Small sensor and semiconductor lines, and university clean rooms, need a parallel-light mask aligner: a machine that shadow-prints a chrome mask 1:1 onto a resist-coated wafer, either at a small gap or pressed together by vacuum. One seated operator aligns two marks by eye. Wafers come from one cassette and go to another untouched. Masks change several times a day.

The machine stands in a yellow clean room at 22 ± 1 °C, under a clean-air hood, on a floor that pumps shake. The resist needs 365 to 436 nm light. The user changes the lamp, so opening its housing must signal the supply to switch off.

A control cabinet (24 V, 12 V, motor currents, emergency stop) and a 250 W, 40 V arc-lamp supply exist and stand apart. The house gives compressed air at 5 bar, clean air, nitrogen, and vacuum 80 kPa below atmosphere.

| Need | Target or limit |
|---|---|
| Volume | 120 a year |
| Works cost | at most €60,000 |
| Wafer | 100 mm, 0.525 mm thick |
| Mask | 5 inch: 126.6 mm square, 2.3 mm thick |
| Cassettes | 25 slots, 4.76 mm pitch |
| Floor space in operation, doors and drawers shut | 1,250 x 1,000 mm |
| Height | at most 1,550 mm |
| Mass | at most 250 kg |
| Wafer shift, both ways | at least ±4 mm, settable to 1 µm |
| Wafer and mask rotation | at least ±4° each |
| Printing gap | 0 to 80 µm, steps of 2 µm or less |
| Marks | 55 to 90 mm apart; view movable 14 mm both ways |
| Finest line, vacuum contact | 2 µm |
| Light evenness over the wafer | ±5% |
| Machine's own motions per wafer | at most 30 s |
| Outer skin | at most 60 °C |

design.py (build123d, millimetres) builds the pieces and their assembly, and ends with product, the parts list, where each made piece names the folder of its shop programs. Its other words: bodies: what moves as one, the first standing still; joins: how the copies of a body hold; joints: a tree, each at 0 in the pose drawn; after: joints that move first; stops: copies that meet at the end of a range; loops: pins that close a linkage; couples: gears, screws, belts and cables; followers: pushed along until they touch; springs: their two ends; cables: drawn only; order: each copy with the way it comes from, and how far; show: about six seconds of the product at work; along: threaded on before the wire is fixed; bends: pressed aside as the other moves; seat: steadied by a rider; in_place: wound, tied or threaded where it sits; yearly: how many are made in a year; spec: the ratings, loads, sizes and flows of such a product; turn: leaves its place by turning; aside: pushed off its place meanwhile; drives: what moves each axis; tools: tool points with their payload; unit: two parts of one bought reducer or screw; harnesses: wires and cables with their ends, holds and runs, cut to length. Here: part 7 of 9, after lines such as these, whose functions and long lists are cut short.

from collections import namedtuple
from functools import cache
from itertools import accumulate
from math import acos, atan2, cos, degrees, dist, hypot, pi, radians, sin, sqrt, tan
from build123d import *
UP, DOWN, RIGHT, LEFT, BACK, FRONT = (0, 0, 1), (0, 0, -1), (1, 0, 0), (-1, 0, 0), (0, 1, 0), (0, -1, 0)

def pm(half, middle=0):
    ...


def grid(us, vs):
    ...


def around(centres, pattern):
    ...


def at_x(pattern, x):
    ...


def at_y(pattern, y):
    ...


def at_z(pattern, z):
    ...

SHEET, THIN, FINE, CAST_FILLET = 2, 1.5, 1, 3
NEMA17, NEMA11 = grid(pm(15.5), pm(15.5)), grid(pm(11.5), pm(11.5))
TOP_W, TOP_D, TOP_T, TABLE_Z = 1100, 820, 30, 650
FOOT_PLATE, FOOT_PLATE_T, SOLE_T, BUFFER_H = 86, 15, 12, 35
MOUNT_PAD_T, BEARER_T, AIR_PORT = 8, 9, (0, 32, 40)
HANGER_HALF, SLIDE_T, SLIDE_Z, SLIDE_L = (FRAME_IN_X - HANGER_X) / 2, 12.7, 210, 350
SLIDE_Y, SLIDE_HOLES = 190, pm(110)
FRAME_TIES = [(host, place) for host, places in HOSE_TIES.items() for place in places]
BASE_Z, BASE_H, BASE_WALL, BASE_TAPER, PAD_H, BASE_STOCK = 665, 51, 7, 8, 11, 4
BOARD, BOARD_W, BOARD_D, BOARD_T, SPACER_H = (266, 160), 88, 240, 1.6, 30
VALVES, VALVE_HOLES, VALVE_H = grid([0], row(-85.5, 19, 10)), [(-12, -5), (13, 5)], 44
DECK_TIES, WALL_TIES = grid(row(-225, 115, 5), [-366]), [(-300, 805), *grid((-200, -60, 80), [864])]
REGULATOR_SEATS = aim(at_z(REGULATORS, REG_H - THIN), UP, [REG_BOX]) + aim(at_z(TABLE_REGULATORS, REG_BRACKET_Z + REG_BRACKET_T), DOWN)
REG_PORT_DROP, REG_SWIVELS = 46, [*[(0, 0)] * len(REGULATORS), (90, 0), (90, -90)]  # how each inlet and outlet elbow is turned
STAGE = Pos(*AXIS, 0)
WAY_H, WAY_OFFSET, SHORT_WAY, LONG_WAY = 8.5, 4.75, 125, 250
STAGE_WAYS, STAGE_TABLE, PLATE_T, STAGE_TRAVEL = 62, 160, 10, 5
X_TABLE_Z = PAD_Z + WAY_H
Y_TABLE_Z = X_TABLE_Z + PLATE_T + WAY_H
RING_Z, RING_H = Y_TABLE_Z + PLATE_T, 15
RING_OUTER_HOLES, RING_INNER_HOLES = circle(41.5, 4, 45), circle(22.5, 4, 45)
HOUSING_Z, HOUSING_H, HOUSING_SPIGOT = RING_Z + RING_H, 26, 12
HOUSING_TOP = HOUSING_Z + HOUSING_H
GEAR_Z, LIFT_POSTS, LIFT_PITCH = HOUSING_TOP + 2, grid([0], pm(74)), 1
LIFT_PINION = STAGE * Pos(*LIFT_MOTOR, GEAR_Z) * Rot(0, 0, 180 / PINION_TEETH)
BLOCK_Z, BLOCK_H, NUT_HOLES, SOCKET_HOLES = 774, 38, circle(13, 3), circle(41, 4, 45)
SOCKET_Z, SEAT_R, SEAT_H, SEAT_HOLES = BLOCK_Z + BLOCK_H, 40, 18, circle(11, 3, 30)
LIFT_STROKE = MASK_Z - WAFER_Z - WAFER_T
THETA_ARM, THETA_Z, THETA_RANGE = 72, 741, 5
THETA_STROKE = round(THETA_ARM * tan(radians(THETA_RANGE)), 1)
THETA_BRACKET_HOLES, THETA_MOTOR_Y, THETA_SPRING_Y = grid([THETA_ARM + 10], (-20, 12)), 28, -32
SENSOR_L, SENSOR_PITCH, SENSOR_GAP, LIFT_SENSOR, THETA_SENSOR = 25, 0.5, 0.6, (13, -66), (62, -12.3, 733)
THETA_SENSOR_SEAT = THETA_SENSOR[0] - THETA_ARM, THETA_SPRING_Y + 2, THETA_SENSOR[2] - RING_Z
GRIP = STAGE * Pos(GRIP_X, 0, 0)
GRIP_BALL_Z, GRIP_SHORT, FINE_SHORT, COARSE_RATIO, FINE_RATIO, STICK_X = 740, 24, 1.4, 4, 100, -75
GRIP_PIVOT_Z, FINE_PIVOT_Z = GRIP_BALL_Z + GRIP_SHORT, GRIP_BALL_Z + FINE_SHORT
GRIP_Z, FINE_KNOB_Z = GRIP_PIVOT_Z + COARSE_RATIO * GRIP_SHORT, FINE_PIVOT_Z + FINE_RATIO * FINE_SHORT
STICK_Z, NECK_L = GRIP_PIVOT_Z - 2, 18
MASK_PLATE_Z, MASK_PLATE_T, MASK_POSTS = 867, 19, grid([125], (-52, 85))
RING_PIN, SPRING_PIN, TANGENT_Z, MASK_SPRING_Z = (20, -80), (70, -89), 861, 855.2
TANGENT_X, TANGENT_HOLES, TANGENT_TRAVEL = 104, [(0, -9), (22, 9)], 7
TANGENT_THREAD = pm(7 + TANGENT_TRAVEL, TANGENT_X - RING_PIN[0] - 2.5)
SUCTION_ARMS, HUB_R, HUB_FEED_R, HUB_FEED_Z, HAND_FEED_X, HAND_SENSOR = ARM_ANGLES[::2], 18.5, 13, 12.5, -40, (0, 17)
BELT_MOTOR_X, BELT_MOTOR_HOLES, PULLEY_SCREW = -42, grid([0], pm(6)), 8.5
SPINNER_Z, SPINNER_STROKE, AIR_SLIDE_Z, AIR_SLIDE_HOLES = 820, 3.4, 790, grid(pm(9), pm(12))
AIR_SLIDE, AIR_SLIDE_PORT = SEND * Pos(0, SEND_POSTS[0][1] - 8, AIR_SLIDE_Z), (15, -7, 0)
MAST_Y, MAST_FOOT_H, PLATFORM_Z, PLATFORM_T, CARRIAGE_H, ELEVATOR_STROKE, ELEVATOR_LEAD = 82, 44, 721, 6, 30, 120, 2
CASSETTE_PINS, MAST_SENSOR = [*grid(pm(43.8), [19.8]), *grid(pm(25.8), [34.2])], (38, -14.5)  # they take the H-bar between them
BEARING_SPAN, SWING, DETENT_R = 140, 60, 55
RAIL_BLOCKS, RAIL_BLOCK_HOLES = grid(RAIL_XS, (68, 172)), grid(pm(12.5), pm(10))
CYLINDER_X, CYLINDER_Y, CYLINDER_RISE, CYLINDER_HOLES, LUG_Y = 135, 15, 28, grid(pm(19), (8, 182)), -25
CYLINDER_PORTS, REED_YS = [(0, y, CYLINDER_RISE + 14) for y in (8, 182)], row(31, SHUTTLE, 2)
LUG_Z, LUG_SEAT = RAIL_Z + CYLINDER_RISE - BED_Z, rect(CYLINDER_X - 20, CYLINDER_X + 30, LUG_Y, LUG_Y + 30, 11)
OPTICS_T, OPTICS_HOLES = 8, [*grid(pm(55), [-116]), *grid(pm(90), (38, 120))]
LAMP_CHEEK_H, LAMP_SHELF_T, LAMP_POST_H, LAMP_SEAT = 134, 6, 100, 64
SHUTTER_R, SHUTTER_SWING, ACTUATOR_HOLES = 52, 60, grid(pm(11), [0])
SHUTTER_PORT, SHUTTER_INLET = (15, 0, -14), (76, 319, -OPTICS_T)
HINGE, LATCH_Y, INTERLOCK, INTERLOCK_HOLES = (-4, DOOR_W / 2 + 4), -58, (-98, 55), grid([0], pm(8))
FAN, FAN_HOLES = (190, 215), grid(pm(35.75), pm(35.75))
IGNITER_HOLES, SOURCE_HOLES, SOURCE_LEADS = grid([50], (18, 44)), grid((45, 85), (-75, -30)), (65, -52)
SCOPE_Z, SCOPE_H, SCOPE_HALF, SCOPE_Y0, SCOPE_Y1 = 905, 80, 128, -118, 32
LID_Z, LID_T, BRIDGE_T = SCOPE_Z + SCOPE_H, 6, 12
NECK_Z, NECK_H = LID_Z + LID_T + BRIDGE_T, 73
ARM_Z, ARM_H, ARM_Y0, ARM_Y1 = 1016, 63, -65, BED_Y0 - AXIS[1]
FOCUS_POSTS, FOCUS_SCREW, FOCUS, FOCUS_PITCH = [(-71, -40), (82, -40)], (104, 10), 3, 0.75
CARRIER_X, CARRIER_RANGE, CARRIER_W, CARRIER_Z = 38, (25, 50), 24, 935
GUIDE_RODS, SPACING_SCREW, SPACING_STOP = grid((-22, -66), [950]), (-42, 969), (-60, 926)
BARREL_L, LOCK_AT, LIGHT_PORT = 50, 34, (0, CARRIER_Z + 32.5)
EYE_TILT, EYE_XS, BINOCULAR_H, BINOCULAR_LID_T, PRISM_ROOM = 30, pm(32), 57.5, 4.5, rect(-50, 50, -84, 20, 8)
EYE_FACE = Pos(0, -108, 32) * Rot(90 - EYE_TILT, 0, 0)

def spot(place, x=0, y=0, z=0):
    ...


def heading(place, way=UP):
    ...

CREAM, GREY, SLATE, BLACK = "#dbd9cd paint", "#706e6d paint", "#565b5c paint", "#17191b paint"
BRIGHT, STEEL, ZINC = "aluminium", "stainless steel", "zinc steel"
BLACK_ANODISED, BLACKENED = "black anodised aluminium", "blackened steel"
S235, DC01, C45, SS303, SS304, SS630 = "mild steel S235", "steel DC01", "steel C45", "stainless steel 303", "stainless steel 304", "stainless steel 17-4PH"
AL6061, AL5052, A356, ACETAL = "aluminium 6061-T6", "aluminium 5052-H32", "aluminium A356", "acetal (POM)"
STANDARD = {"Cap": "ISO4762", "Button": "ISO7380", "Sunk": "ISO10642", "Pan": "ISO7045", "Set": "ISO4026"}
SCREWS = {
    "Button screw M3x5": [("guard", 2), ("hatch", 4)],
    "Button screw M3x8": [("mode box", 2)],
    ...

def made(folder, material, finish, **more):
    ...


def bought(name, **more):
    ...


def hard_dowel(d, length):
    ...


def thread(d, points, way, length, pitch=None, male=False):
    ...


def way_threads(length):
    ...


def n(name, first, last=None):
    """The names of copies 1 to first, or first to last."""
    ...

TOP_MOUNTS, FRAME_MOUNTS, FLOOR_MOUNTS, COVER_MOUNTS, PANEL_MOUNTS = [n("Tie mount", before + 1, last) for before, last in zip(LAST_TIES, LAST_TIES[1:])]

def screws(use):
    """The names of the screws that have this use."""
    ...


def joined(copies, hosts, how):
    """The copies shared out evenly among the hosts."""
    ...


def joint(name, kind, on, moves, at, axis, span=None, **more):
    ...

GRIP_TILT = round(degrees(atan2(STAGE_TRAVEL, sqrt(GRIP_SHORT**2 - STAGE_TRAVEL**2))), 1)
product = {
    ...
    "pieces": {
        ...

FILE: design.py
        "Buffer": bought("rubber mount 34 x 35, M8 stud and socket", finish="black rubber", grams=65, threads=thread(8, [(0, 0, BUFFER_H)], UP, 13, male=True) + thread(8, [(0, 0, 0)], UP, 10)),
        "Sole plate": made("sole_plate", S235, CREAM, threads=thread(16, [(0, 0, 0)], UP, SOLE_T)),
        "Foot nut": bought("ISO4035 M16"),
        "Levelling foot": bought("levelling foot M16 x 100, pad 56", finish="blackened steel", grams=330, threads=thread(16, [(0, 0, 42)], UP, 58, male=True)),
        "Caster": bought("swivel caster 75, plate 70 x 90, 100 kg", finish=ZINC, grams=420),
        "Caster wheel": bought("swivel caster 75, plate 70 x 90, 100 kg", finish="black plastic", grams=150),
        "Carrying bar": made("carrying_bar", S235, ZINC, threads=thread(16, [(0, 0, 0)], DOWN, 20, male=True)),
        "Slide channel": bought("ball-bearing drawer slide 35 x 350", finish=ZINC, grams=220, threads=thread(4, at_x(grid(SLIDE_HOLES, [0]), 0), RIGHT, 4.5)),
        "Slide runner": bought("ball-bearing drawer slide 35 x 350", finish=ZINC, grams=130, threads=thread(4, at_x(grid(SLIDE_HOLES, [0]), SLIDE_T), LEFT, 6)),
        "Drawer box": made("drawer_box", DC01, CREAM),
        "Drawer side": made("drawer_side", DC01, CREAM),
        "Drawer back": made("drawer_back", DC01, CREAM),
        "Drawer front": made("drawer_front", DC01, CREAM),
        "Drawer pull": bought("snap-in flush pull 84 x 42", finish="#a9aaa8 plastic", grams=18, material="ABS"),
        "Rating plate": made("rating_plate", AL5052, "#39434c paint"),
        "Air mount": bought("pneumatic isolator 72 x 108, 60 kg at 3.4 bar", finish=BLACK, grams=650, threads=thread(5, [AIR_PORT], FRONT, 4)),
        "Mount fitting": bought("push-in fitting M5 to hose 6", finish="chrome", grams=4, threads=thread(5, [(0, 0, 0)], DOWN, 4, male=True)),
        "Supply inlet": bought("self-sealing push-in bulkhead union 6, M12 x 1", finish="chrome", grams=20, threads=thread(12, [(0, 0, 0)], DOWN, 9, 1, True)),
        "Table inlet": bought("self-sealing push-in bulkhead elbow 6, M12 x 1", finish="chrome", grams=22, threads=thread(12, [(0, 0, 0)], DOWN, 9, 1, True)),
        "Inlet nut": bought("panel nut M12 x 1", finish="chrome", grams=4, threads=thread(12, [(0, 0, 0)], UP, 4, 1)),
        "Tee": bought("push-in tee 6 with mounting lug", finish="black plastic", grams=9),
        "Tee nut": bought("ISO4032 M3"),
        "Stop pad": made("stop_pad", "rubber NBR", "black rubber"),
        "Table top": made("table_top", "plywood", "#e9e7de paint"),
        "Left bearer": made("left_bearer", S235, BLACK),
        "Right bearer": made("right_bearer", S235, BLACK),
        "Top screw": bought("WOOD 5x30"),
        "Tie mount": bought("adhesive cable-tie mount 28", finish="#dfe4e8 plastic", grams=2, material="PA66"),
        # Base
        "Base": made("base", A356, SLATE),
        "Body foot": bought("rubber machine foot 56 x 15, M8 stud", finish="black rubber", grams=70, threads=thread(8, [(0, 0, BASE_Z - TABLE_Z)], UP, 10, male=True)),
        "Control gland": bought("cable gland M20 x 1.5, 10 to 14", finish="#8d9189 plastic", grams=13, material="PA6", threads=thread(20, [(0, 0, 0)], DOWN, 8, 1.5, True)),
        "Lamp gland": bought("cable gland M16 x 1.5, 5 to 10", finish="#8d9189 plastic", grams=8, material="PA6", threads=thread(16, [(0, 0, 0)], DOWN, 8, 1.5, True)),
        "Earth screw": bought("ISO4762 M4x10"),
        "Lock washer": bought("toothed lock washer DIN 6797 A 4.3", finish=STEEL, grams=0.12),
        "Wall union": bought("push-in bulkhead union 6, M12 x 1", finish="chrome", grams=20, threads=thread(12, [(0, 0, 0)], DOWN, 9, 1, True)),
        "Mask post": made("mask_post", C45, BLACKENED),
        "Hand post": made("hand_post", SS303, STEEL),
        # Alignment stage
        "X stop pin": hard_dowel(6, 28),
        "X fixed way": bought("crossed-roller way 3 x 125", finish=STEEL, grams=56),
        "X moving way": bought("crossed-roller way 3 x 125", finish=STEEL, grams=62, threads=way_threads(SHORT_WAY)),
        "Way gib": made("way_gib", C45, BLACKENED),
        "X table": made("x_table", "cast iron", BLACKENED),
        "Y stop pin": hard_dowel(6, 28),
        "Y fixed way": bought("crossed-roller way 3 x 125", finish=STEEL, grams=56),
        "Y moving way": bought("crossed-roller way 3 x 125", finish=STEEL, grams=62, threads=way_threads(SHORT_WAY)),
        "Y table": made("y_table", "cast iron", BLACKENED),
        "Theta outer ring": bought("crossed-roller ring 35 x 95 x 15", finish=STEEL, grams=380),
        "Theta inner ring": bought("crossed-roller ring 35 x 95 x 15", finish=STEEL, grams=240, threads=thread(4, at_z(RING_INNER_HOLES, 0), UP, RING_H)),
        "Lift housing": made("lift_housing", AL6061, BLACK_ANODISED, threads=thread(5, at_z([LIFT_SENSOR], HOUSING_H), DOWN, 6, SENSOR_PITCH)),
        "Screw bearing inner ring": bought("BEARING 688"),
        "Screw bearing outer ring": bought("BEARING 688"),

        "Feed screw": made("feed_screw", C45, BLACKENED, threads=thread(8, [(0, 0, -HOUSING_H - HOUSING_SPIGOT)], DOWN, 6, 1, True) + thread(10, [(0, 0, 15)], UP, SOCKET_Z - HOUSING_TOP - 15, LIFT_PITCH, True)),
        "Preload nut": bought("self-locking thin nut M8 x 1", finish=STEEL, grams=3, threads=thread(8, [(0, 0, 0)], UP, 4, 1)),
        "Lift motor": bought("stepper motor NEMA 17 x 34, 24 V 1.2 A, 0.26 N m", finish=BLACK, grams=222, threads=thread(3, at_z(NEMA17, 0), DOWN, 5)),
        "Lift motor shaft": bought("stepper motor NEMA 17 x 34, 24 V 1.2 A, 0.26 N m", finish=STEEL, grams=8),
        "Lift post": made("lift_post", "bearing steel 100Cr6", STEEL),
        "Lift gear": made("lift_gear", C45, BLACKENED),
        "Pinion": made("pinion", C45, BLACKENED),
        "Lift block": made("lift_block", AL6061, BLACK_ANODISED),
        "Lift bush": bought("linear ball bush 10 x 19 x 29", finish=STEEL, grams=30),
        "Lift nut": made("lift_nut", "phosphor bronze", "bronze", threads=thread(10, [(0, 0, -4)], UP, 22, LIFT_PITCH)),
        "Socket": made("socket", "stainless steel 420", STEEL),
        "O-ring": bought("ORING 12x1.5"),
        "Seat pin": bought("ISO2338 6x28"),
        "Chuck": made("chuck", AL6061, "dark grey anodised aluminium"),
        "Chamber seal": made("chamber_seal", "silicone", "#3a2422 plastic"),
        "Seat": made("seat", "stainless steel 420", STEEL),
        "Wafer": bought("silicon wafer 100 mm", finish="chrome", grams=9.6, prop=True),
        "Theta bracket": made("theta_bracket", AL6061, BLACK_ANODISED, threads=thread(5, [THETA_SENSOR_SEAT], FRONT, 6, SENSOR_PITCH)),
        "Theta actuator": bought("captive linear stepper actuator NEMA 11, 24 V 0.5 A, stroke 12.7, 60 N", finish=BLACK, grams=115, threads=thread(2.5, at_z(NEMA11, 0), DOWN, 5)),
        "Theta rod": bought("captive linear stepper actuator NEMA 11, 24 V 0.5 A, stroke 12.7, 60 N", finish=STEEL, grams=8),
        "Theta spring": made("theta_spring", "spring steel", "steel"),
        "Grip arm": made("grip_arm", AL6061, BLACK_ANODISED),
        "Grip cup": made("grip_cup", "phosphor bronze", "bronze"),
        "Grip stand": made("grip_stand", AL6061, BLACK_ANODISED),
        "Fine race": bought("preloaded spherical plain bearing GE35", finish=STEEL, grams=120),
        "Fine ball": bought("preloaded spherical plain bearing GE35", finish=STEEL, grams=110),
        "Fine sleeve": made("fine_sleeve", SS303, STEEL),
        "Fine stick": made("fine_stick", SS304, STEEL, threads=thread(6, [(STICK_X, 0, FINE_KNOB_Z - STICK_Z)], DOWN, 9, male=True)),
        "Grip race": bought("preloaded spherical plain bearing GE8", finish=STEEL, grams=4),
        "Grip ball": bought("preloaded spherical plain bearing GE8", finish=STEEL, grams=4),
        "Grip stem": made("grip_stem", SS630, STEEL, threads=thread(8, [(0, 0, GRIP_Z - GRIP_PIVOT_Z - 8)], UP, 16, male=True)),
        # Feeder
        "Mast foot": made("mast_foot", AL6061, BRIGHT, threads=thread(5, at_z([MAST_SENSOR], MAST_FOOT_H), DOWN, 10, SENSOR_PITCH)),
        "Elevator motor": bought("stepper motor NEMA 17 with lead screw 8 x 2 and nut, 24 V 1.2 A", finish=BLACK, grams=200, threads=thread(3, at_z(NEMA17, 0), DOWN, 5)),
        "Elevator screw": bought("stepper motor NEMA 17 with lead screw 8 x 2 and nut, 24 V 1.2 A", finish=STEEL, grams=85),
        "Mast rod": made("mast_rod", "bearing steel 100Cr6", STEEL),
        "Elevator carriage": made("elevator_carriage", AL6061, BRIGHT),
        "Elevator bush": bought("linear ball bush 8 x 15 x 24", finish=STEEL, grams=14),
        "Elevator nut": bought("stepper motor NEMA 17 with lead screw 8 x 2 and nut, 24 V 1.2 A", finish="brass", grams=12),
        "Platform": made("platform", AL6061, BLACK_ANODISED),
        "Mast cap": made("mast_cap", AL6061, BRIGHT),
        "Track post": made("track_post", AL6061, BRIGHT),
        "Spinner slide": bought("air slide table cylinder, bore 8, spring return, stroke set to 3.4", finish=BRIGHT, grams=60, threads=thread(3, at_y(AIR_SLIDE_HOLES, 0), FRONT, 6) + thread(5, [AIR_SLIDE_PORT], LEFT, 5)),
        "Spinner slide table": bought("air slide table cylinder, bore 8, spring return, stroke set to 3.4", finish=STEEL, grams=30, threads=thread(3, at_y(AIR_SLIDE_HOLES, -20), BACK, 5.5)),
        "Actuator fitting": bought("push-in fitting M5 to hose 4", finish="chrome", grams=4, threads=thread(5, [(0, 0, 0)], DOWN, 4, male=True)),
        "Spinner bracket": made("spinner_bracket", AL6061, BRIGHT),
        "Spinner motor": bought("hollow-shaft stepper motor NEMA 11 x 32 with rotary union, 24 V 0.6 A, 0.06 N m", finish=BLACK, grams=105, threads=thread(2.5, at_z(NEMA11, 0), DOWN, 5) + thread(5, [(0, 0, -40)], UP, 6)),
        "Spinner shaft": bought("hollow-shaft stepper motor NEMA 11 x 32 with rotary union, 24 V 0.6 A, 0.06 N m", finish=STEEL, grams=7),
        "Spinner pad": made("spinner_pad", AL6061, BLACK_ANODISED),
        "Send track": made("send_track", AL6061, BRIGHT),
        "Axle bearing inner ring": bought("flanged ball bearing F684ZZ 4 x 9 x 4", finish=STEEL, grams=0.35),
        "Axle bearing outer ring": bought("flanged ball bearing F684ZZ 4 x 9 x 4", finish=STEEL, grams=0.8),
        "Axle": made("axle", SS303, STEEL),
        "Pulley": made("pulley", AL6061, BRIGHT),
        "Drive pulley": made("drive_pulley", AL6061, BRIGHT),
        "Send belt": bought("round polyurethane belt 3 x 840", finish="#c8702a plastic", material="rubber PU", grams=7),  # stretched 8% on its path of 905
        "Belt motor bracket": made("belt_motor_bracket", AL6061, BRIGHT),
        "Belt motor": bought("DC gear motor 16, 24 V 1 W, 90 rpm, 0.04 N m", finish=STEEL, grams=32, threads=thread(2, at_z(BELT_MOTOR_HOLES, 0), DOWN, 4)),
        "Belt motor shaft": bought("DC gear motor 16, 24 V 1 W, 90 rpm, 0.04 N m", finish=STEEL, grams=3),
        "Wafer stop": made("wafer_stop", "PEEK", "#b8a88a plastic"),
        "Edge sensor": bought("reflective optical sensor M6, 24 V", finish=STEEL, grams=8, threads=thread(6, [(0, 0, 0)], DOWN, 15, male=True)),
        "Receive track": made("receive_track", AL6061, BRIGHT),
        "Receive belt": bought("round polyurethane belt 3 x 495", finish="#c8702a plastic", material="rubber PU", grams=4),  # stretched 8% on its path of 534
        "Hand shelf": made("hand_shelf", AL6061, BLACK_ANODISED, threads=thread(5, at_z([HAND_SENSOR], 8), DOWN, 8, SENSOR_PITCH)),
        "Hand motor": bought("stepper motor NEMA 17 x 34, 24 V 1.2 A, 0.26 N m", finish=BLACK, grams=222, threads=thread(3, at_z(NEMA17, 0), DOWN, 5)),
        "Hand motor shaft": bought("stepper motor NEMA 17 x 34, 24 V 1.2 A, 0.26 N m", finish=STEEL, grams=8),
        "Hand hub": made("hand_hub", C45, BLACKENED),
        "Hand bearing inner ring": bought("BEARING 6801"),
        "Hand bearing outer ring": bought("BEARING 6801"),
        "Hand star": made("hand_star", AL6061, BLACK_ANODISED),
        "Wafer hand": made("wafer_hand", AL6061, BLACK_ANODISED),
        "Calibrator": made("calibrator", "stainless steel 420", STEEL),
        "Calibrator pad": made("calibrator_pad", "stainless steel 420", STEEL),
        "Shoulder screw": bought("low-head shoulder screw 4 x 3, M3", finish=STEEL, grams=0.8, threads=thread(3, [(0, 0, 0)], DOWN, 2.7, male=True)),
        "Hand spacer": made("hand_spacer", SS303, STEEL),
        "Channel cover": made("channel_cover", AL5052, BRIGHT),
        "Cassette pin": bought("ISO2338 4x10"),
        "Home sensor": bought("inductive proximity sensor M5 x 0.5, 24 V, NPN", finish=STEEL, grams=3, threads=thread(5, [(0, 0, 0)], DOWN, SENSOR_L, SENSOR_PITCH, True)),
        "Sensor nut": bought("ISO4035 M5x0.5"),
        "Wafer sensor": bought("reflective optical sensor M6, 24 V", finish=STEEL, grams=8, threads=thread(6, [(0, 0, 0)], DOWN, 15, male=True)),
        "Hose elbow": bought("push-in elbow M5 to hose 4", finish="chrome", grams=7, threads=thread(5, [(0, 0, 0)], DOWN, 4, male=True)),
        # Column, valves and board
        "Column": made("column", "cast iron", CREAM),
        "Column bearing inner ring": bought("BEARING 6008"),
        "Column bearing outer ring": bought("BEARING 6008"),
        "Spindle": made("spindle", C45, BLACKENED, threads=thread(40, [(0, 0, -BEARING_SPAN)], DOWN, 12, 1.5, True)),
        "Spindle nut": bought("self-locking bearing nut M40 x 1.5", finish=STEEL, grams=85, threads=thread(40, [(0, 0, 0)], DOWN, 9, 1.5)),
        "Manifold": made("manifold", AL6061, BRIGHT),
        "Vacuum fitting": bought("push-in elbow M5 to hose 6", finish="chrome", grams=8, threads=thread(5, [(0, 0, 0)], DOWN, 4, male=True)),
        "Valve fitting": bought("push-in fitting M5 to hose 4", finish="chrome", grams=4, threads=thread(5, [(0, 0, 0)], DOWN, 4, male=True)),
        "Vacuum switch": bought("vacuum switch M5, -40 kPa, 24 V, NPN", finish="#30343a plastic", grams=9, threads=thread(5, [(0, 0, 0)], DOWN, 4, male=True)),
        "Supply elbow": bought("push-in elbow M5 to hose 6", finish="chrome", grams=8, threads=thread(5, [(0, 0, 0)], DOWN, 4, male=True)),
        "Air coupler": bought("six-port push-in coupler", finish="#7d8c84 paint", grams=150),
        "Riser": made("riser", DC01, CREAM),
        "Riser union": bought("push-in bulkhead union 4, M12 x 1", finish="chrome", grams=20, threads=thread(12, [(0, 0, 0)], DOWN, 9, 1, True)),
        "Lamp terminal": bought("barrier terminal strip 4-way, 300 V 20 A", finish="black plastic", grams=30),
        "Control plug": bought("hooded plug 50-way, 3 A", finish="#8d9189 paint", grams=190),
        "Lamp plug": bought("round plug 4-way, 250 V 13 A", finish="#8d9189 paint", grams=65),
        "Valve": bought("3/2 solenoid valve 16 mm, 24 V 1.8 W, vacuum to 7 bar", finish="#30343a plastic", grams=45, threads=thread(5, [(0, 0, VALVE_H)], DOWN, 5)),
        "Board spacer": bought("hexagon spacer M3 x 30, male and female", finish="brass", grams=6, threads=thread(3, [(0, 0, 0)], DOWN, 6, male=True) + thread(3, [(0, 0, SPACER_H)], DOWN, 7)),
        "Interface board": made("interface_board", "FR4", "green plastic"),
        # Cover, regulator box and instrument panel
        "Deck": made("deck", DC01, CREAM),
        "Left side": made("left_side", DC01, CREAM),
        "Right side": made("right_side", DC01, CREAM),
        "Plinth": made("plinth", DC01, CREAM),
        "Feeder hood": made("feeder_hood", DC01, CREAM),
        "Post plate": made("post_plate", S235, CREAM),
        "Side hook": made("side_hook", S235, CREAM),
        "Hand guard": made("hand_guard", DC01, BLACK),
        "Display standoff": bought("STANDOFF M3x12"),
        "Display window": made("display_window", "acrylic", "#3c353c plastic"),
        "Display board": made("display_board", "FR4", "green plastic"),
        "Start key": bought("snap-in push switch 13 x 18, 24 V 1 A", finish="black plastic", grams=5, material="PC"),
        "Deck key": bought("snap-in lit push switch 13 x 18, 24 V 1 A", finish="#b5624a plastic", grams=5, material="PC"),
        "Feeder key": bought("snap-in lit push switch 32 x 20, 24 V 1 A", finish="#77756c plastic", grams=9, material="PC"),
        "Mode box": made("mode_box", AL6061, "#d2cfc6 paint"),
        "Mode switch": bought("miniature toggle switch M6 x 0.75, 24 V 3 A", finish="chrome", grams=5, threads=thread(6, [(0, 0, -SHEET)], UP, 7, 0.75, True)),
        "Switch nut": bought("panel nut M6 x 0.75", finish="chrome", grams=0.35, threads=thread(6, [(0, 0, 0)], UP, 1.6, 0.75)),
        "Panel post": made("panel_post", AL6061, CREAM),
        "Box spacer": bought("spacer 4.3 x 10 x 8", finish=BRIGHT, grams=1.4),
        "Regulator box": made("regulator_box", DC01, CREAM),
        "Regulator box rear": made("regulator_box_rear", DC01, CREAM),
        "Regulator box end": made("regulator_box_end", DC01, CREAM),
        "Regulator box back": made("regulator_box_back", DC01, CREAM),
        "Regulator": bought("panel pressure regulator G1/8, 0.2 to 4 bar", finish=BLACK, grams=170, threads=thread(30, [(0, 0, 0)], UP, 8, 1.5, True) + thread(9.7, [(-20, 0, -REG_PORT_DROP), (10, 0, -REG_PORT_DROP)], RIGHT, 10, 0.907)),
        "Regulator knob": bought("panel pressure regulator G1/8, 0.2 to 4 bar", finish="black plastic", grams=20),
        "Regulator elbow": bought("push-in elbow G1/8 to hose 6", finish="chrome", grams=11, threads=thread(9.7, [(0, 0, 0)], DOWN, 6, 0.907, True)),
        "Regulator nut": bought("panel nut M30 x 1.5", finish="black plastic", grams=4, threads=thread(30, [(0, 0, 0)], UP, 5, 1.5)),
        "Cover catch": made("cover_catch", SS304, STEEL),
        "Hatch": made("hatch", DC01, CREAM),
        "Grip": made("grip", ACETAL, "black plastic", threads=thread(8, [(0, 0, -8)], UP, 18.5)),
        "Fine knob": made("fine_knob", SS303, STEEL, threads=thread(6, [(0, 0, -9)], UP, 10)),
        "Panel box": made("panel_box", AL5052, BRIGHT),
        "Counter strip": made("counter_strip", DC01, BLACK),
        "Panel switch": bought("miniature toggle switch M6 x 0.75, 24 V 3 A", finish="chrome", grams=5, threads=thread(6, [(0, 0, -SHEET)], UP, 7, 0.75, True)),
        "Panel face": made("panel_face", DC01, BLACK),
        "Amber lamp": bought("snap-in indicator 18 x 18, amber, 24 V", finish="#b08d5c plastic", grams=6, material="PC"),
        "Red lamp": bought("snap-in indicator 18 x 18, red, 24 V", finish="#9a4a34 plastic", grams=6, material="PC"),
        "Counter": bought("electromagnetic counter, 4 digits, 24 V, with reset", finish="#d3c9b0 plastic", grams=70),
        "Counter wheels": bought("electromagnetic counter, 4 digits, 24 V, with reset", finish="black plastic", grams=2),
        "Cassette": bought("wafer cassette 100 mm, 25 slots", finish="#2f3f66 plastic", grams=170, prop=True, material="PP"),
        # Mask plate
        "Mask plate": made("mask_plate", AL6061, BLACK_ANODISED),
        "Mask ring": made("mask_ring", C45, BLACKENED),
        "Ring keeper": made("ring_keeper", "phosphor bronze", "bronze"),
        "Ring pin": bought("necked spring anchor pin 5 x 20, hardened, shank ground m6", finish=STEEL, grams=3, material="steel"),
        "Spring pin": bought("necked spring anchor pin 3 x 20, hardened, shank ground m6", finish=STEEL, grams=1, material="steel"),
        "Tangent block": made("tangent_block", "brass C360", BLACK, threads=thread(6, [(7, 0, TANGENT_Z - MASK_PLATE_Z)], LEFT, 14)),
        "Tangent screw": made("tangent_screw", SS630, STEEL, threads=thread(6, [(0, 0, TANGENT_THREAD[1])], DOWN, 13.9 + 2 * TANGENT_TRAVEL, male=True)),
        "Tangent clip": bought("DIN6799 3.2"),
        "Mask spring": made("mask_spring", "spring steel", "steel"),
        "Mask holder": made("mask_holder", "stainless steel 420", STEEL),
        "Mask fitting": bought("push-in fitting M5 to hose 4", finish="chrome", grams=4, threads=thread(5, [(0, 0, 0)], DOWN, 4, male=True)),
        "Mask": bought("photomask 5 inch", finish="clear", grams=92, prop=True, material="glass"),
        # Scan stage and shuttle
        "Swing table": made("swing_table", AL6061, CREAM),
        "Fulcrum post": made("fulcrum_post", AL6061, CREAM),
        "Swing stop pin": hard_dowel(8, 20),
        "Scan X stop pin": hard_dowel(6, 28),
        "Swing detent": bought("spring plunger M12 x 22 with ball nose, 43 to 80 N", finish=STEEL, grams=10, threads=thread(12, [(0, 0, -2)], UP, 22, male=True)),  # set in threadlocker
        "Detent nose": bought("spring plunger M12 x 22 with ball nose, 43 to 80 N", finish=STEEL, grams=2),
        "Scan X fixed way": bought("crossed-roller way 3 x 125", finish=STEEL, grams=56),
        "Scan X moving way": bought("crossed-roller way 3 x 125", finish=STEEL, grams=62, threads=way_threads(SHORT_WAY)),
        "Scan X plate": made("scan_x_plate", AL6061, CREAM),
        "Scan Y stop pin": hard_dowel(6, 28),
        "Scan Y fixed way": bought("crossed-roller way 3 x 250", finish=STEEL, grams=112),
        "Scan Y moving way": bought("crossed-roller way 3 x 250", finish=STEEL, grams=125, threads=way_threads(LONG_WAY)),
        "Scan Y plate": made("scan_y_plate", AL6061, CREAM),
        "Scan post": made("scan_post", AL6061, CREAM),
        "Lever race": bought("preloaded spherical plain bearing GE8", finish=STEEL, grams=4),
        "Lever ball": bought("preloaded spherical plain bearing GE8", finish=STEEL, grams=4),
        "Scan stem": made("scan_stem", SS630, STEEL, threads=thread(8, [(0, 0, -48)], DOWN, 22, male=True)),
        "Scan handle": made("scan_handle", ACETAL, "white plastic", threads=thread(8, [(0, 0, -48)], DOWN, 26)),
        "Fulcrum arm": made("fulcrum_arm", C45, CREAM),
        "Shuttle rail": bought("miniature linear guide 15 x 290 with two blocks", finish=STEEL, grams=305),
        "Rail block": bought("miniature linear guide 15 x 290 with two blocks", finish=STEEL, grams=60, threads=thread(3, at_z(RAIL_BLOCK_HOLES, 16), DOWN, 5)),
        # Head bed and microscope
        "Head bed": made("head_bed", A356, CREAM, threads=thread(8, [(CYLINDER_X, LUG_Y, LUG_Z)], FRONT, 20)),
        "Shuttle dog": hard_dowel(8, 32),
        "Left arm": made("left_arm", AL6061, CREAM),
        "Right arm": made("right_arm", AL6061, CREAM),
        "Collimator cell": made("collimator_cell", AL6061, BLACK_ANODISED),
        "Collimator lens": bought("plano-convex fused silica lens 136, f 320", finish="clear", grams=450, material="glass"),
        "Collimator ring": made("collimator_ring", AL6061, BLACK_ANODISED),
        "Focus bush": bought("long linear ball bush 12 x 21 x 57", finish=STEEL, grams=80),
        "Swing handle": made("swing_handle", S235, "#ecebe4 paint"),
        "Scope housing": made("scope_housing", A356, GREY, threads=[t for side, way in ((-1, RIGHT), (1, LEFT)) for d, (y, z), pitch in ((16, SPACING_SCREW, 1), (4, SPACING_STOP, 0.7)) for t in thread(d, [(side * SCOPE_HALF, y, z - SCOPE_Z)], way, 19, pitch)] + thread(12, [(SCOPE_HALF, LIGHT_PORT[0], LIGHT_PORT[1] - SCOPE_Z)], LEFT, 14, 0.75)),
        "Guide rod": made("guide_rod", SS303, STEEL),
        "Objective carrier": made("objective_carrier", "brass C360", BLACK, threads=thread(8, at_x(around([(0, -CARRIER_Z)], [SPACING_SCREW]), CARRIER_W / 2), LEFT, CARRIER_W, 1)),
        "Beam splitter": bought("beam splitter cube 15 with relay lens", finish="clear", grams=10, material="glass"),
        "Light prism": bought("right-angle prism 15", finish="clear", grams=4, material="glass"),
        "Light cube": bought("beam splitter cube 15", finish="clear", grams=8, material="glass"),
        "Objective": bought("microscope objective 10x, working distance 15, M16 x 0.75", finish=BLACK, grams=45, threads=thread(16, [(0, 0, 0)], UP, 5, 0.75, True)),
        "Spacing screw": made("spacing_screw", SS303, STEEL, threads=thread(8, [(0, 0, -20)], DOWN, 95, 1, True)),
        "Left barrel": made("knob_barrel", AL6061, "#8c8c92 paint", threads=thread(16, [(0, 0, -2)], DOWN, 14, 1, True) + thread(4, [(21, 0, LOCK_AT)], LEFT, 18)),
        "Spacing stop": made("spacing_stop", SS303, STEEL, threads=thread(4, [(0, 0, 12)], UP, 64, male=True)),
        "Lock pin": made("lock_pin", "brass C360", BLACK, threads=thread(4, [(0, 0, 0)], UP, 22, male=True)),
        "Spacing dial": made("spacing_dial", "brass C360", "chrome"),
        "Spacing knob": made("spacing_knob", AL6061, BLACK_ANODISED),
        "Right barrel": made("knob_barrel", AL6061, BLACK, threads=thread(16, [(0, 0, -2)], DOWN, 14, 1, True) + thread(4, [(21, 0, LOCK_AT)], LEFT, 18)),
        "Lock screw": made("lock_screw", "brass C360", BLACK, threads=thread(4, [(0, 0, 0)], UP, 22, male=True)),
        "Scope lid": made("scope_lid", AL6061, GREY),
        "Prism mount": made("prism_mount", AL6061, BLACK_ANODISED),
        "Joining prism": bought("knife-edge mirror prism 24", finish="chrome", grams=7, material="glass"),
        "Focus nut": made("focus_nut", "phosphor bronze", "bronze", threads=thread(8, [(0, 0, 0)], UP, BRIDGE_T, FOCUS_PITCH)),
        "Focus bridge": made("focus_bridge", AL6061, BLACK_ANODISED),
        "Focus post": made("focus_post", "bearing steel 100Cr6", STEEL),
        "Neck": made("neck", AL6061, GREY, threads=thread(5, [(43, 0, 43)], LEFT, 25)),
        "Clamp screw": made("clamp_screw", "brass C360", "brass", threads=thread(5, [(0, 0, 0)], UP, 30, male=True)),
        "Focus collar": made("focus_collar", SS303, STEEL),
        "Focus screw": made("focus_screw", SS303, STEEL, threads=thread(8, [(0, 0, NECK_Z - 8.5 - ARM_Z - ARM_H)], UP, 12.5, FOCUS_PITCH, True)),
        "Binocular body": made("binocular_body", AL6061, "#4c4d4b paint", threads=thread(26, [spot(EYE_FACE, x) for x in EYE_XS], heading(EYE_FACE, DOWN), 10, 0.75)),
        "Dovetail": made("dovetail", "brass C360", "chrome"),
        "Binocular prisms": bought("cemented trinocular prism set, 30 degrees", finish="clear", grams=190, material="glass"),
        "Binocular lid": made("binocular_lid", AL6061, "#4c4d4b paint", threads=thread(24, [(0, 0, 0)], UP, 3, 0.75)),
        "Photo tube": made("photo_tube", AL6061, BRIGHT, threads=thread(24, [(0, 0, -1.2)], DOWN, 4.3, 0.75, True)),
        "Eyepiece tube": made("eyepiece_tube", AL6061, BLACK_ANODISED, threads=thread(26, [(0, 0, -1.2)], DOWN, 6.8, 0.75, True)),
        "Bridge cover": made("bridge_cover", AL6061, BRIGHT),
        "Eyepiece": bought("wide-field eyepiece 10x, barrel 23.2", finish=BRIGHT, grams=60),
        "Shuttle cylinder": bought("air cylinder ISO 6432 20 x 125, cushioned, with feet and reed switches", finish=BRIGHT, grams=290, threads=thread(5, CYLINDER_PORTS, DOWN, 6)),
        "Shuttle rod": bought("air cylinder ISO 6432 20 x 125, cushioned, with feet and reed switches", finish=STEEL, grams=95, threads=thread(8, [(0, 0, LUG_Y - CYLINDER_Y - 16)], UP, 22, male=True)),
        "Rod nut": bought("ISO4035 M8"),
        "Throttle": bought("one-way throttle elbow M5 to hose 4", finish="chrome", grams=9, threads=thread(5, [(0, 0, 0)], DOWN, 4, male=True)),
        # Illuminator
        "Optics plate": made("optics_plate", AL6061, CREAM, threads=thread(12, [SHUTTER_INLET], UP, OPTICS_T, 1)),
        "Shutter union": bought("push-in bulkhead union 4, M12 x 1", finish="chrome", grams=20, threads=thread(12, [(0, 0, 0)], DOWN, 9, 1, True)),
        "Heat sink": made("heat_sink", "aluminium 6063-T6", BLACK_ANODISED),
        "Mirror cheek": made("mirror_cheek", AL6061, BLACK_ANODISED),
        "Lamp cheek": made("lamp_cheek", AL6061, BLACK_ANODISED),
        "Turning mirror": bought("UV front-surface mirror 188 x 140 x 6", finish="chrome", grams=390, material="glass"),
        "Cold mirror": bought("UV cold mirror 177 x 110 x 6", finish="chrome", grams=260, material="glass"),
        "Integrator stand": made("integrator_stand", AL6061, BLACK_ANODISED),
        "Integrator barrel": made("integrator_barrel", AL6061, BLACK_ANODISED),
        "Flys-eye lens": bought("fused silica fly's-eye lens 40, 19 lenslets", finish="clear", grams=50, material="glass"),
        "Condenser lens": bought("plano-convex fused silica lens 42", finish="clear", grams=14, material="glass"),
        "Shutter actuator": bought("rotary vane air actuator 30, 60 degrees, 0.15 N m, spring return", finish=BRIGHT, grams=45, threads=thread(3, at_z(ACTUATOR_HOLES, 0), DOWN, 6) + thread(5, [SHUTTER_PORT], LEFT, 5)),
        "Shutter shaft": bought("rotary vane air actuator 30, 60 degrees, 0.15 N m, spring return", finish=STEEL, grams=6),
        "Shutter hub": made("shutter_hub", SS304, STEEL),
        "Shutter blade": made("shutter_blade", SS304, STEEL),
        "Light sensor": bought("UV photodiode head on its bracket, 365 to 436 nm", finish=BLACK, grams=20),
        "Lamp shelf": made("lamp_shelf", AL6061, BLACK_ANODISED),
        "Lamp post": made("lamp_post", SS303, STEEL),
        "Reflector": bought("electroformed ellipsoidal reflector 147, foci 25 and 255", finish="chrome", grams=520),
        "Lamp bridge": made("lamp_bridge", AL6061, BLACK_ANODISED),
        "Lamp slide": made("lamp_slide", AL6061, BLACK_ANODISED, threads=thread(32, [(0, 0, 0)], UP, 24, 1)),
        "Lamp sleeve": made("lamp_sleeve", "brass C360", "brass", threads=thread(32, [(0, 0, 0)], UP, 22, 1, True)),
        "Lug nut": bought("ISO4032 M4"),
        "Thermal cut-out": bought("bimetal thermal cut-out, opens at 130 C, stud M4", finish="white plastic", grams=7, threads=thread(4, [(0, 0, 0)], DOWN, 5, male=True)),
        "Lamp socket": bought("steatite arc-lamp holder M5, 10 A, 15 kV", finish="white plastic", grams=60, threads=thread(5, [(0, 0, 4)], UP, 12)),
        "Mercury lamp": bought("mercury short-arc lamp 250 W, 40 V", finish="clear", grams=45, material="glass", threads=thread(5, [(0, 0, LAMP_SEAT)], UP, 10, male=True) + thread(4, [(0, 0, -LAMP_SEAT)], DOWN, 6, male=True)),
        "Lamphouse front": made("lamphouse_front", DC01, GREY),
        "Lamphouse rear": made("lamphouse_rear", DC01, GREY),
        "Baffle": made("baffle", DC01, "white paint"),
        "Lamphouse roof": made("lamphouse_roof", DC01, GREY),
        "Lamp door": made("lamp_door", DC01, GREY),
        "Hinge leaf": bought("weld-on steel hinge 150", finish=GREY, grams=35, material=DC01),
        "Hinge flap": bought("weld-on steel hinge 150", finish=GREY, grams=35, material=DC01),
        "Latch body": bought("quarter-turn cam latch 16", finish="chrome", grams=11, threads=thread(16, [(0, 0, 0)], DOWN, 6, 1, True)),
        "Latch wing": bought("quarter-turn cam latch 16", finish="chrome", grams=13, threads=thread(4, [(0, 0, -7.9)], UP, 9.9)),
        "Latch nut": bought("panel nut M16 x 1", finish=ZINC, grams=2.6, threads=thread(16, [(0, 0, 0)], UP, 3, 1)),
        "Latch cam": bought("offset latch cam 26", finish=ZINC, grams=6),
        "Door interlock": bought("lever microswitch 250 V 5 A", finish="black plastic", grams=8, threads=thread(3, at_x(INTERLOCK_HOLES, 0), RIGHT, 8)),
        "Interlock leaf": bought("lever microswitch 250 V 5 A", finish=STEEL, grams=0.4, flexible=True),
        "Fan": bought("fan 80 x 25, 24 V 2 W", finish="black plastic", grams=85, threads=thread(4, at_z(FAN_HOLES, 0), UP, 10)),
        "Starter floor": made("starter_floor", DC01, GREY),
        "Starter box": made("starter_box", DC01, GREY),
        "Starter roof": made("starter_roof", DC01, GREY),
        "Starter cleat": made("starter_cleat", S235, GREY),
        "Igniter": bought("series igniter 15 kV, 10 A, 3 W loss", finish="black plastic", grams=450, threads=thread(4, at_z(IGNITER_HOLES, 0), UP, 8)),
        "Viewing lamp": bought("halogen fibre light source 12 V 50 W with green filter", finish=BLACK, grams=600, threads=thread(4, at_z(SOURCE_HOLES, 0), DOWN, 8)),
        "Hood": made("hood", AL5052, CREAM),
        "Hood side": made("hood_side", AL5052, CREAM),
        "Guide clip": bought("adhesive aluminium cable-tie mount 28", finish=BRIGHT, grams=4, material=AL5052),
        "Grommet": bought("silicone grommet 10 for a hole of 14", finish="black rubber", grams=1, material="silicone"),
        "Signal gland": bought("cable gland M16 x 1.5, 3 to 7", finish="#8d9189 plastic", grams=8, material="PA6", threads=thread(16, [(0, 0, 0)], DOWN, 8, 1.5, True)),
        "Head gland": bought("cable gland M16 x 1.5, 5 to 10", finish="#8d9189 plastic", grams=8, material="PA6", threads=thread(16, [(0, 0, 0)], DOWN, 8, 1.5, True)),
        "Gland nut": bought("gland lock nut M16 x 1.5", finish="#8d9189 plastic", grams=2, material="PA6", threads=thread(16, [(0, 0, 0)], UP, 5, 1.5)),
        "Signal outlet": bought("panel socket M17, 12 poles", finish="chrome", grams=24, threads=thread(16, [(0, 0, 0)], DOWN, 10, 1, True)),
        "Lamp outlet": bought("panel socket M17, 3 poles and earth, 14 A", finish="chrome", grams=24, threads=thread(16, [(0, 0, 0)], DOWN, 10, 1, True)),
        "Outlet nut": bought("panel nut M16 x 1", finish=ZINC, grams=2.6, threads=thread(16, [(0, 0, 0)], UP, 3, 1)),
        "Light port": bought("right-angle light-guide condenser M12 x 0.75", finish="chrome", grams=70, threads=thread(12, [(0, 0, 0)], LEFT, 10, 0.75, True)),
        # Accessory case and wafer dish
        "Case tray": bought("aluminium accessory case 216 x 280 x 204", finish="#c4c5cd paint", grams=750),
        "Case foot": bought("aluminium accessory case 216 x 280 x 204", finish="black plastic", grams=10),
        "Case corner": bought("aluminium accessory case 216 x 280 x 204", finish="#8f98a0 paint", grams=25),
        "Case brace": bought("aluminium accessory case 216 x 280 x 204", finish="#8f98a0 paint", grams=8),
        "Case latch": bought("aluminium accessory case 216 x 280 x 204", finish="chrome", grams=30),
        "Case lid": bought("aluminium accessory case 216 x 280 x 204", finish="#c4c5cd paint", grams=950),
        "Case keeper": bought("aluminium accessory case 216 x 280 x 204", finish="chrome", grams=10),
        "Case handle": bought("aluminium accessory case 216 x 280 x 204", finish="#3d423c plastic", grams=70),
        "Wafer dish": bought("single-wafer dish 70", finish="white plastic", grams=15, prop=True),
        # Screws
        **{size: bought(f"{STANDARD[size.split()[0]]} {size.split()[-1]}") for size in SCREWS},
    },
    "bodies": {
        "frame": ["Base-1"],
        "drawer": [*n("Slide runner", 2), "Drawer box-1", "Drawer side-1", "Drawer back-1", "Drawer front-1", "Drawer pull-1", *screws("runner")],
        "x table": [*n("X moving way", 2), "X table-1", *screws("x table"), "Y stop pin-1", *n("Y fixed way", 2), *screws("y way"), *n("Way gib", 3, 4),
            *screws("y gib"), *screws("y preload")],
        "y table": [*n("Y moving way", 2), "Y table-1", *screws("y table"), "Theta outer ring-1", *screws("theta ring"), "Theta bracket-1", "Theta actuator-1",
            *screws("theta actuator"), *screws("theta bracket"), "Theta spring-1", "Grip arm-1", *screws("grip arm"), "Grip cup-1", "Home sensor-2", "Sensor nut-2"],
        "theta table": ["Theta inner ring-1", "Lift housing-1", *n("Screw bearing outer ring", 4), "Lift motor-1", *screws("lift motor"), *n("Lift post", 2),
            *screws("housing"), "Home sensor-1", "Sensor nut-1"],
        "feed screw": [*n("Screw bearing inner ring", 4), "Feed screw-1", "Preload nut-1", "Lift gear-1", *screws("gear set")],
        "lift rotor": ["Lift motor shaft-1", "Pinion-1", *screws("pinion set")[:1]],
        "lift block": ["Lift block-1", *n("Lift bush", 2), "Lift nut-1", *screws("lift nut"), "Socket-1", *screws("socket"), "O-ring-1", "Seat pin-1", "Hose elbow-3"],
        "chuck": ["Chuck-1", "Chamber seal-1", "Seat-1", *screws("seat"), "Wafer-1", *n("Hose elbow", 2)],
        "theta rod": ["Theta rod-1"],
        "fine lever": ["Fine ball-1", "Fine sleeve-1", "Fine stick-1", "Grip race-1", "Fine knob-1"],
        "grip": ["Grip ball-1", "Grip stem-1", "Grip-1"],
        "send screw": ["Elevator screw-1"],
        "send platform": ["Elevator carriage-1", *n("Elevator bush", 2), "Elevator nut-1", *screws("elevator nut")[:2], "Platform-1", *screws("platform")[:4],
            *n("Cassette pin", 4), "Cassette-1"],
        "receive screw": ["Elevator screw-2"],
        "receive platform": ["Elevator carriage-2", *n("Elevator bush", 3, 4), "Elevator nut-2", *screws("elevator nut")[2:], "Platform-2", *screws("platform")[4:],
            *n("Cassette pin", 5, 8), "Cassette-2"],
        "spinner carriage": ["Spinner slide table-1", "Spinner bracket-1", *screws("spinner bracket"), "Spinner motor-1", *screws("spinner motor"), "Hose elbow-5"],
        "spinner": ["Spinner shaft-1", "Spinner pad-1"],
        "send drive": [*n("Axle bearing inner ring", 2), "Axle-1", "Pulley-1", "Drive pulley-1", "Belt motor shaft-1", screws("pulley set")[0]],
        "send idler": [*n("Axle bearing inner ring", 3, 4), "Axle-2", *n("Pulley", 2, 3)],
        "receive drive": [*n("Axle bearing inner ring", 5, 6), "Axle-3", "Pulley-4", "Drive pulley-2", "Belt motor shaft-2", screws("pulley set")[1]],
        "receive idler": [*n("Axle bearing inner ring", 7, 8), "Axle-4", *n("Pulley", 5, 6)],
        "hand rotor": ["Hand motor shaft-1", "Pinion-2", *screws("pinion set")[1:]],
        "hand": ["Hand hub-1", *n("Hand bearing outer ring", 2), "Hand star-1", *screws("star"), *n("Wafer hand", 2), *screws("hand"),
            *n("O-ring", 2, 3), *screws("hub plug"), *n("Channel cover", 2)],
        "calibrator": ["Calibrator-1", *n("Calibrator pad", 4), *n("Shoulder screw", 3)],
        "swing table": [*n("Column bearing inner ring", 2), "Spindle-1", "Spindle nut-1", "Swing table-1", "Fulcrum post-1", *screws("fulcrum post"), "Swing stop pin-1",
            "Scan X stop pin-1", *screws("spindle"), *n("Swing detent", 2), *n("Scan X fixed way", 2), *screws("scan x way"), "Fulcrum arm-1", *screws("fulcrum arm")],
        **{f"regulator knob {k}": [copy] for k, copy in enumerate(n("Regulator knob", len(REGULATOR_SEATS)), 1)},
        "mask ring": ["Mask ring-1", "Ring pin-1", "Mask holder-1", *screws("holder"), *screws("holder plug"), "Mask fitting-1", "Mask-1"],
        "mask knob": ["Tangent screw-1", "Tangent clip-1"],
        **{f"detent nose {k}": [f"Detent nose-{k}"] for k in (1, 2)},
        "scan x plate": [*n("Scan X moving way", 2), "Scan X plate-1", *screws("scan x table"), "Scan Y stop pin-1", *n("Scan Y fixed way", 2), *screws("scan y way")],
        "scan y plate": [*n("Scan Y moving way", 2), "Scan Y plate-1", "Scan post-1", *screws("scan post"), "Lever race-1", *screws("scan y table"),
            *n("Shuttle rail", 2), *screws("rail"), "Shuttle cylinder-1", *screws("cylinder"), *n("Throttle", 2)],
        "scan lever": ["Lever ball-1", "Scan stem-1", "Scan handle-1"],
        "head": [*n("Rail block", 4), "Head bed-1", "Shuttle dog-1", "Left arm-1", "Right arm-1", *screws("arm"), "Collimator cell-1", *screws("cell"),
            "Collimator lens-1", "Collimator ring-1", *screws("cell ring"), *n("Focus bush", 2), "Swing handle-1", *screws("handle set"), *screws("block"),
            "Shuttle rod-1", "Rod nut-1", "Optics plate-1", "Shutter union-1", "Heat sink-1", *screws("sink"), *n("Mirror cheek", 2), *n("Lamp cheek", 2),
            "Turning mirror-1", "Cold mirror-1", *screws("cheek"), "Integrator stand-1", "Integrator barrel-1", *screws("barrel set"), "Flys-eye lens-1",
            "Condenser lens-1", "Shutter actuator-1", *screws("actuator"), "Actuator fitting-2", *screws("stand"), "Light sensor-1", *screws("sensor"), "Lamp shelf-1",
            *n("Lamp post", 2), *screws("lamp post"), *screws("lamp shelf"), "Reflector-1", *screws("reflector"), "Lamp bridge-1", *screws("lamp bridge"),
            "Lamp socket-1", "Mercury lamp-1", *screws("lamp socket"), *screws("optics"), "Lamphouse front-1", "Lamphouse rear-1", *n("Baffle", 2), "Lamphouse roof-1",
            "Hinge leaf-1", "Door interlock-1", "Interlock leaf-1", *screws("interlock"), "Fan-1", *screws("fan"), "Starter floor-1", "Starter box-1", "Starter roof-1",
            *n("Starter cleat", 2), "Igniter-1", *screws("igniter"), "Viewing lamp-1", *screws("viewing lamp"), *screws("starter"), *screws("lamphouse"), "Hood-1",
            *n("Hood side", 2), *screws("hood"), *n("Guide clip", 3), "Lamp slide-1", *n("Clamp screw", 2, 3), "Lamp sleeve-1", *screws("sleeve set"), *n("Lug nut", 5),
            "Thermal cut-out-1", *n("Grommet", 2), "Signal gland-1", "Head gland-1", *n("Gland nut", 2), *n("Lock washer", 5, 6), *n("Lock washer", 8, 9), *n("Earth screw", 5, 6)],
        "microscope": ["Scope housing-1", *n("Guide rod", 2), "Left barrel-1", "Spacing stop-1", "Lock pin-1", "Right barrel-1", "Spacing stop-2", "Lock screw-1",
            "Scope lid-1", "Prism mount-1", *screws("prism mount"), "Joining prism-1", "Focus nut-1", "Focus bridge-1", *n("Focus post", 2), "Neck-1", *screws("bridge"),
            "Clamp screw-1", *screws("lid"), *screws("focus stop"), "Binocular body-1", "Dovetail-1", *screws("dovetail"), "Binocular prisms-1", "Binocular lid-1",
            *screws("binocular"), "Photo tube-1", *n("Eyepiece tube", 2), "Bridge cover-1", *screws("bridge cover"), *n("Eyepiece", 2), "Light port-1"],
        "left objective": ["Objective carrier-1", "Beam splitter-1", "Light prism-1", "Objective-1"],
        "right objective": ["Objective carrier-2", "Beam splitter-2", "Light cube-1", "Objective-2"],
        "left knob": ["Spacing screw-1", "Spacing dial-1", "Spacing knob-1", *screws("knob set")[:1]],
        "right knob": ["Spacing screw-2", "Spacing dial-2", "Spacing knob-2", *screws("knob set")[1:]],
        "focus knob": ["Focus collar-1", "Focus screw-1", *screws("collar set")],
        "shutter": ["Shutter shaft-1", "Shutter hub-1", "Shutter blade-1", *screws("shutter set")],
        "lamp door": ["Lamp door-1", "Hinge flap-1", "Latch body-1", "Latch nut-1", "Lock washer-7", "Earth screw-7", *n("Lug nut", 6, 7)],
        "latch": ["Latch wing-1", "Latch cam-1", *screws("cam")],
        "case lid": ["Case lid-1", *n("Case corner", 5, 8), *n("Case brace", 5, 8), *n("Case keeper", 4), "Case handle-1"],
    },
    "joins": [
        *[[f"Leg-{k}", f"{rail}-{(k + 1) // 2}", "weld"] for k in (1, 2, 3, 4) for rail in ("Side rail", "Upper side rail", "Side panel")],
        *[[f"Leg-{k}", f"{rail}-1", "weld"] for k in (2, 4) for rail in ("Rear rail", "Upper rear rail", "Rear panel")],
        *joined(n("Frame post", 2), n("Side rail", 2), "weld"),
        *joined(n("Frame post", 2), n("Upper side rail", 2), "weld"),
        *joined(n("Mount pad", 4), n("Upper side rail", 2), "weld"),
        *joined(n("Leg cap", 4), n("Leg", 4), "weld"),
        *joined(n("Foot plate", 4), n("Leg", 4), "weld"),
        *joined(n("Caster pad", 4), n("Side rail", 2), "weld"),
        *joined(n("Side panel", 2), n("Side rail", 2), "weld"),
        ["Rear panel-1", "Rear rail-1", "weld"],
        ["Bar rack-1", "Rear rail-1", "weld"],
        ["Drawer header-1", "Drawer hanger-1", "weld"],
        ["Drawer hanger-1", "Upper side rail-2", "weld"],
        ["Drawer header-1", "Leg-3", "weld"],
        ["Header cap-1", "Drawer header-1", "weld"],
        *joined(n("Regulator bracket", 2), ["Upper rear rail-1"], "weld"),
        ["Drawer side-1", "Drawer box-1", "weld"],
        ["Drawer back-1", "Drawer box-1", "weld"],
        ["Drawer front-1", "Drawer box-1", "weld"],
        ["Drawer pull-1", "Drawer front-1", "snap"],
        ["Rating plate-1", "Drawer hanger-1", "glue"],
        *joined(n("Stop pad", 4), n("Leg cap", 4), "glue"),
        *joined(["Left bearer-1", "Left bearer-1", "Right bearer-1", "Right bearer-1"], n("Air mount", 4), "rests"),
        ["Tie mount-1", "Side panel-1", "glue"],
        *joined(TOP_MOUNTS, ["Table top-1"], "glue"),
        *joined(FRAME_MOUNTS, [host for host, place in FRAME_TIES], "glue"),
        *joined(FLOOR_MOUNTS, ["Base-1"], "glue"),
        *joined(COVER_MOUNTS, ["Deck-1"] * len(DECK_TIES) + ["Left side-1"] * len(WALL_TIES), "glue"),
        *joined(PANEL_MOUNTS, ["Panel box-1", "Panel face-1"], "glue"),
        *joined(n("Body foot", 4), ["Table top-1"], "rests"),
        ["X stop pin-1", "Base-1", "press"],
        ["Y stop pin-1", "X table-1", "press"],
        *joined(n("Screw bearing inner ring", 4), ["Feed screw-1"], "press"),  # a push fit, clamped between collar and preload nut
        *joined(n("Screw bearing outer ring", 4), ["Lift housing-1"], "press"),
        *joined(n("Lift post", 2), ["Lift housing-1"], "press"),
        *joined(n("Lift bush", 2), ["Lift block-1"], "press"),
        ["Chamber seal-1", "Chuck-1", "press"],
        ["Seat pin-1", "Socket-1", "press"],
        ["Wafer-1", "Chuck-1", "rests"],  # vacuum holds it
        ["Grip cup-1", "Grip arm-1", "press"],
        ["Fine race-1", "Grip stand-1", "press"],
        ["Fine sleeve-1", "Fine ball-1", "press"],
        ["Fine stick-1", "Fine sleeve-1", "glue"],
        ["Grip race-1", "Fine sleeve-1", "press"],
        ["Grip stem-1", "Grip ball-1", "press"],
        *joined(n("Mast rod", 4), n("Mast foot", 2), "press"),
        *joined(n("Elevator bush", 4), n("Elevator carriage", 2), "press"),
        ["Spinner pad-1", "Spinner shaft-1", "press"],
        *joined(["Pulley-1", "Drive pulley-1"], ["Axle-1"], "press"),
        *joined(["Pulley-2", "Pulley-3"], ["Axle-2"], "press"),
        *joined(n("Wafer stop", 2), ["Send track-1"], "press"),
        *joined(["Pulley-4", "Drive pulley-2"], ["Axle-3"], "press"),
        *joined(["Pulley-5", "Pulley-6"], ["Axle-4"], "press"),
        *joined(n("Hand bearing inner ring", 2), ["Hand post-1"], "press"),  # a push fit, clamped between shoulder and spacer
        *joined(n("Hand bearing outer ring", 2), ["Hand hub-1"], "press"),
        *joined(n("O-ring", 2, 3), ["Hand hub-1"], "press"),  # squeezed 17% between bore and post
        *joined(n("Calibrator pad", 4), ["Calibrator-1"], "press"),
        *joined(n("Channel cover", 2), ["Hand star-1"], "glue"),
        *joined(n("Cassette pin", 8), n("Platform", 2), "press"),
        ["Column bearing outer ring-2", "Column-1", "press"],
        *joined(n("Column bearing inner ring", 2), ["Spindle-1"], "press"),
        ["Left side-1", "Deck-1", "weld"],
        *joined(n("Side hook", 6), ["Right side-1", "Deck-1"], "weld"),
        ["Post plate-1", "Feeder hood-1", "weld"],
        ["Post plate-1", "Left side-1", "weld"],
        ["Plinth-1", "Deck-1", "weld"],
        ["Feeder hood-1", "Deck-1", "weld"],
        ["Feeder hood-1", "Left side-1", "weld"],
        *joined(n("Display standoff", 4), ["Deck-1"], "press"),  # self-clinched
        ["Display window-1", "Deck-1", "glue"],
        ["Start key-1", "Deck-1", "snap"],
        *joined(n("Deck key", 4), ["Deck-1"], "snap"),
        *joined(n("Feeder key", 4), ["Feeder hood-1"], "snap"),
        ["Regulator box rear-1", "Regulator box-1", "weld"],
        ["Regulator box end-1", "Regulator box-1", "weld"],
        ["Regulator box back-1", "Regulator box-1", "weld"],
        *joined(n("Amber lamp", 2), ["Panel face-1"], "snap"),
        *joined(n("Red lamp", 2), ["Panel face-1"], "snap"),
        *joined(n("Cassette", 2), n("Platform", 2), "rests"),
        ["Ring pin-1", "Mask ring-1", "press"],
        ["Spring pin-1", "Mask plate-1", "press"],
        ["Tangent clip-1", "Tangent screw-1", "snap"],
        ["Mask-1", "Mask holder-1", "rests"],  # vacuum holds it
        ["Swing stop pin-1", "Swing table-1", "press"],
        ["Scan X stop pin-1", "Swing table-1", "press"],
        ["Scan Y stop pin-1", "Scan X plate-1", "press"],
        ["Lever race-1", "Scan post-1", "press"],
        ["Scan stem-1", "Lever ball-1", "press"],
        ["Shuttle dog-1", "Head bed-1", "press"],
        *joined(n("Focus bush", 2), ["Left arm-1", "Right arm-1"], "press"),
        *joined(n("Guide rod", 2), ["Scope housing-1"], "press"),
        *joined(n("Beam splitter", 2), n("Objective carrier", 2), "glue"),
        *joined(["Light prism-1", "Light cube-1"], n("Beam splitter", 2), "glue"),
        *joined(n("Spacing dial", 2), n("Spacing knob", 2), "glue"),
        ["Joining prism-1", "Prism mount-1", "glue"],
        ["Focus nut-1", "Focus bridge-1", "press"],
        ["Binocular prisms-1", "Binocular body-1", "glue"],
        *joined(n("Eyepiece", 2), n("Eyepiece tube", 2), "rests"),
        *joined(n("Mirror cheek", 2), ["Turning mirror-1"], "glue"),
        *joined(n("Lamp cheek", 2), ["Cold mirror-1"], "glue"),
        ["Flys-eye lens-1", "Integrator barrel-1", "glue"],
        ["Condenser lens-1", "Integrator barrel-1", "glue"],
        ["Shutter blade-1", "Shutter hub-1", "weld"],
        ["Lamphouse rear-1", "Lamphouse front-1", "weld"],
        ["Lamphouse roof-1", "Lamphouse front-1", "weld"],
        ["Lamphouse roof-1", "Lamphouse rear-1", "weld"],
        *joined(n("Baffle", 2), ["Lamphouse front-1", "Lamphouse rear-1"], "weld"),
        ["Hinge leaf-1", "Lamphouse front-1", "weld"],
        ["Hinge flap-1", "Lamp door-1", "weld"],
        ["Starter floor-1", "Starter box-1", "weld"],
        ["Starter roof-1", "Starter box-1", "weld"],
        *joined(n("Starter cleat", 2), ["Starter box-1"], "weld"),
        *joined(n("Hood side", 2), ["Hood-1"], "weld"),
        ["Guide clip-1", "Viewing lamp-1", "glue"],
        *joined(n("Guide clip", 2, 3), ["Lamphouse front-1"], "glue"),
        *joined(n("Grommet", 2), ["Lamphouse rear-1"], "snap"),
        *joined(n("Case foot", 4), ["Table top-1"], "rests"),
        ["Wafer dish-1", "Table top-1", "rests"],
    ],
    "joints": [
        joint("wafer x", "slide", "frame", "x table", spot(STAGE, z=X_TABLE_Z), RIGHT, pm(STAGE_TRAVEL)),
        joint("wafer y", "slide", "x table", "y table", spot(STAGE, z=Y_TABLE_Z), BACK, pm(STAGE_TRAVEL)),

        joint("fine stick", "ball", "frame", "fine lever", spot(GRIP, z=FINE_PIVOT_Z), UP, {"tilt": pm(5.3), "lean": pm(5.3), "turn": pm(8)}, holds_by=["Fine race-1", "Fine ball-1"]),
        joint("grip", "ball", "fine lever", "grip", spot(GRIP, z=GRIP_PIVOT_Z), UP, pm(GRIP_TILT), holds_by=["Grip race-1", "Grip ball-1"]),  # it also spins idly all round
        joint("theta drive", "slide", "y table", "theta rod", spot(STAGE, THETA_ARM, THETA_MOTOR_Y, THETA_Z), BACK, pm(THETA_STROKE)),
        joint("wafer theta", "hinge", "y table", "theta table", spot(STAGE, z=RING_Z + RING_H / 2), UP, pm(THETA_RANGE)),
        joint("lift", "slide", "theta table", "lift block", spot(STAGE, z=BLOCK_Z), UP, [-1, LIFT_STROKE]),
        joint("feed screw", "hinge", "theta table", "feed screw", spot(STAGE, z=HOUSING_TOP), UP),
        joint("lift motor", "hinge", "theta table", "lift rotor", spot(LIFT_PINION), UP),
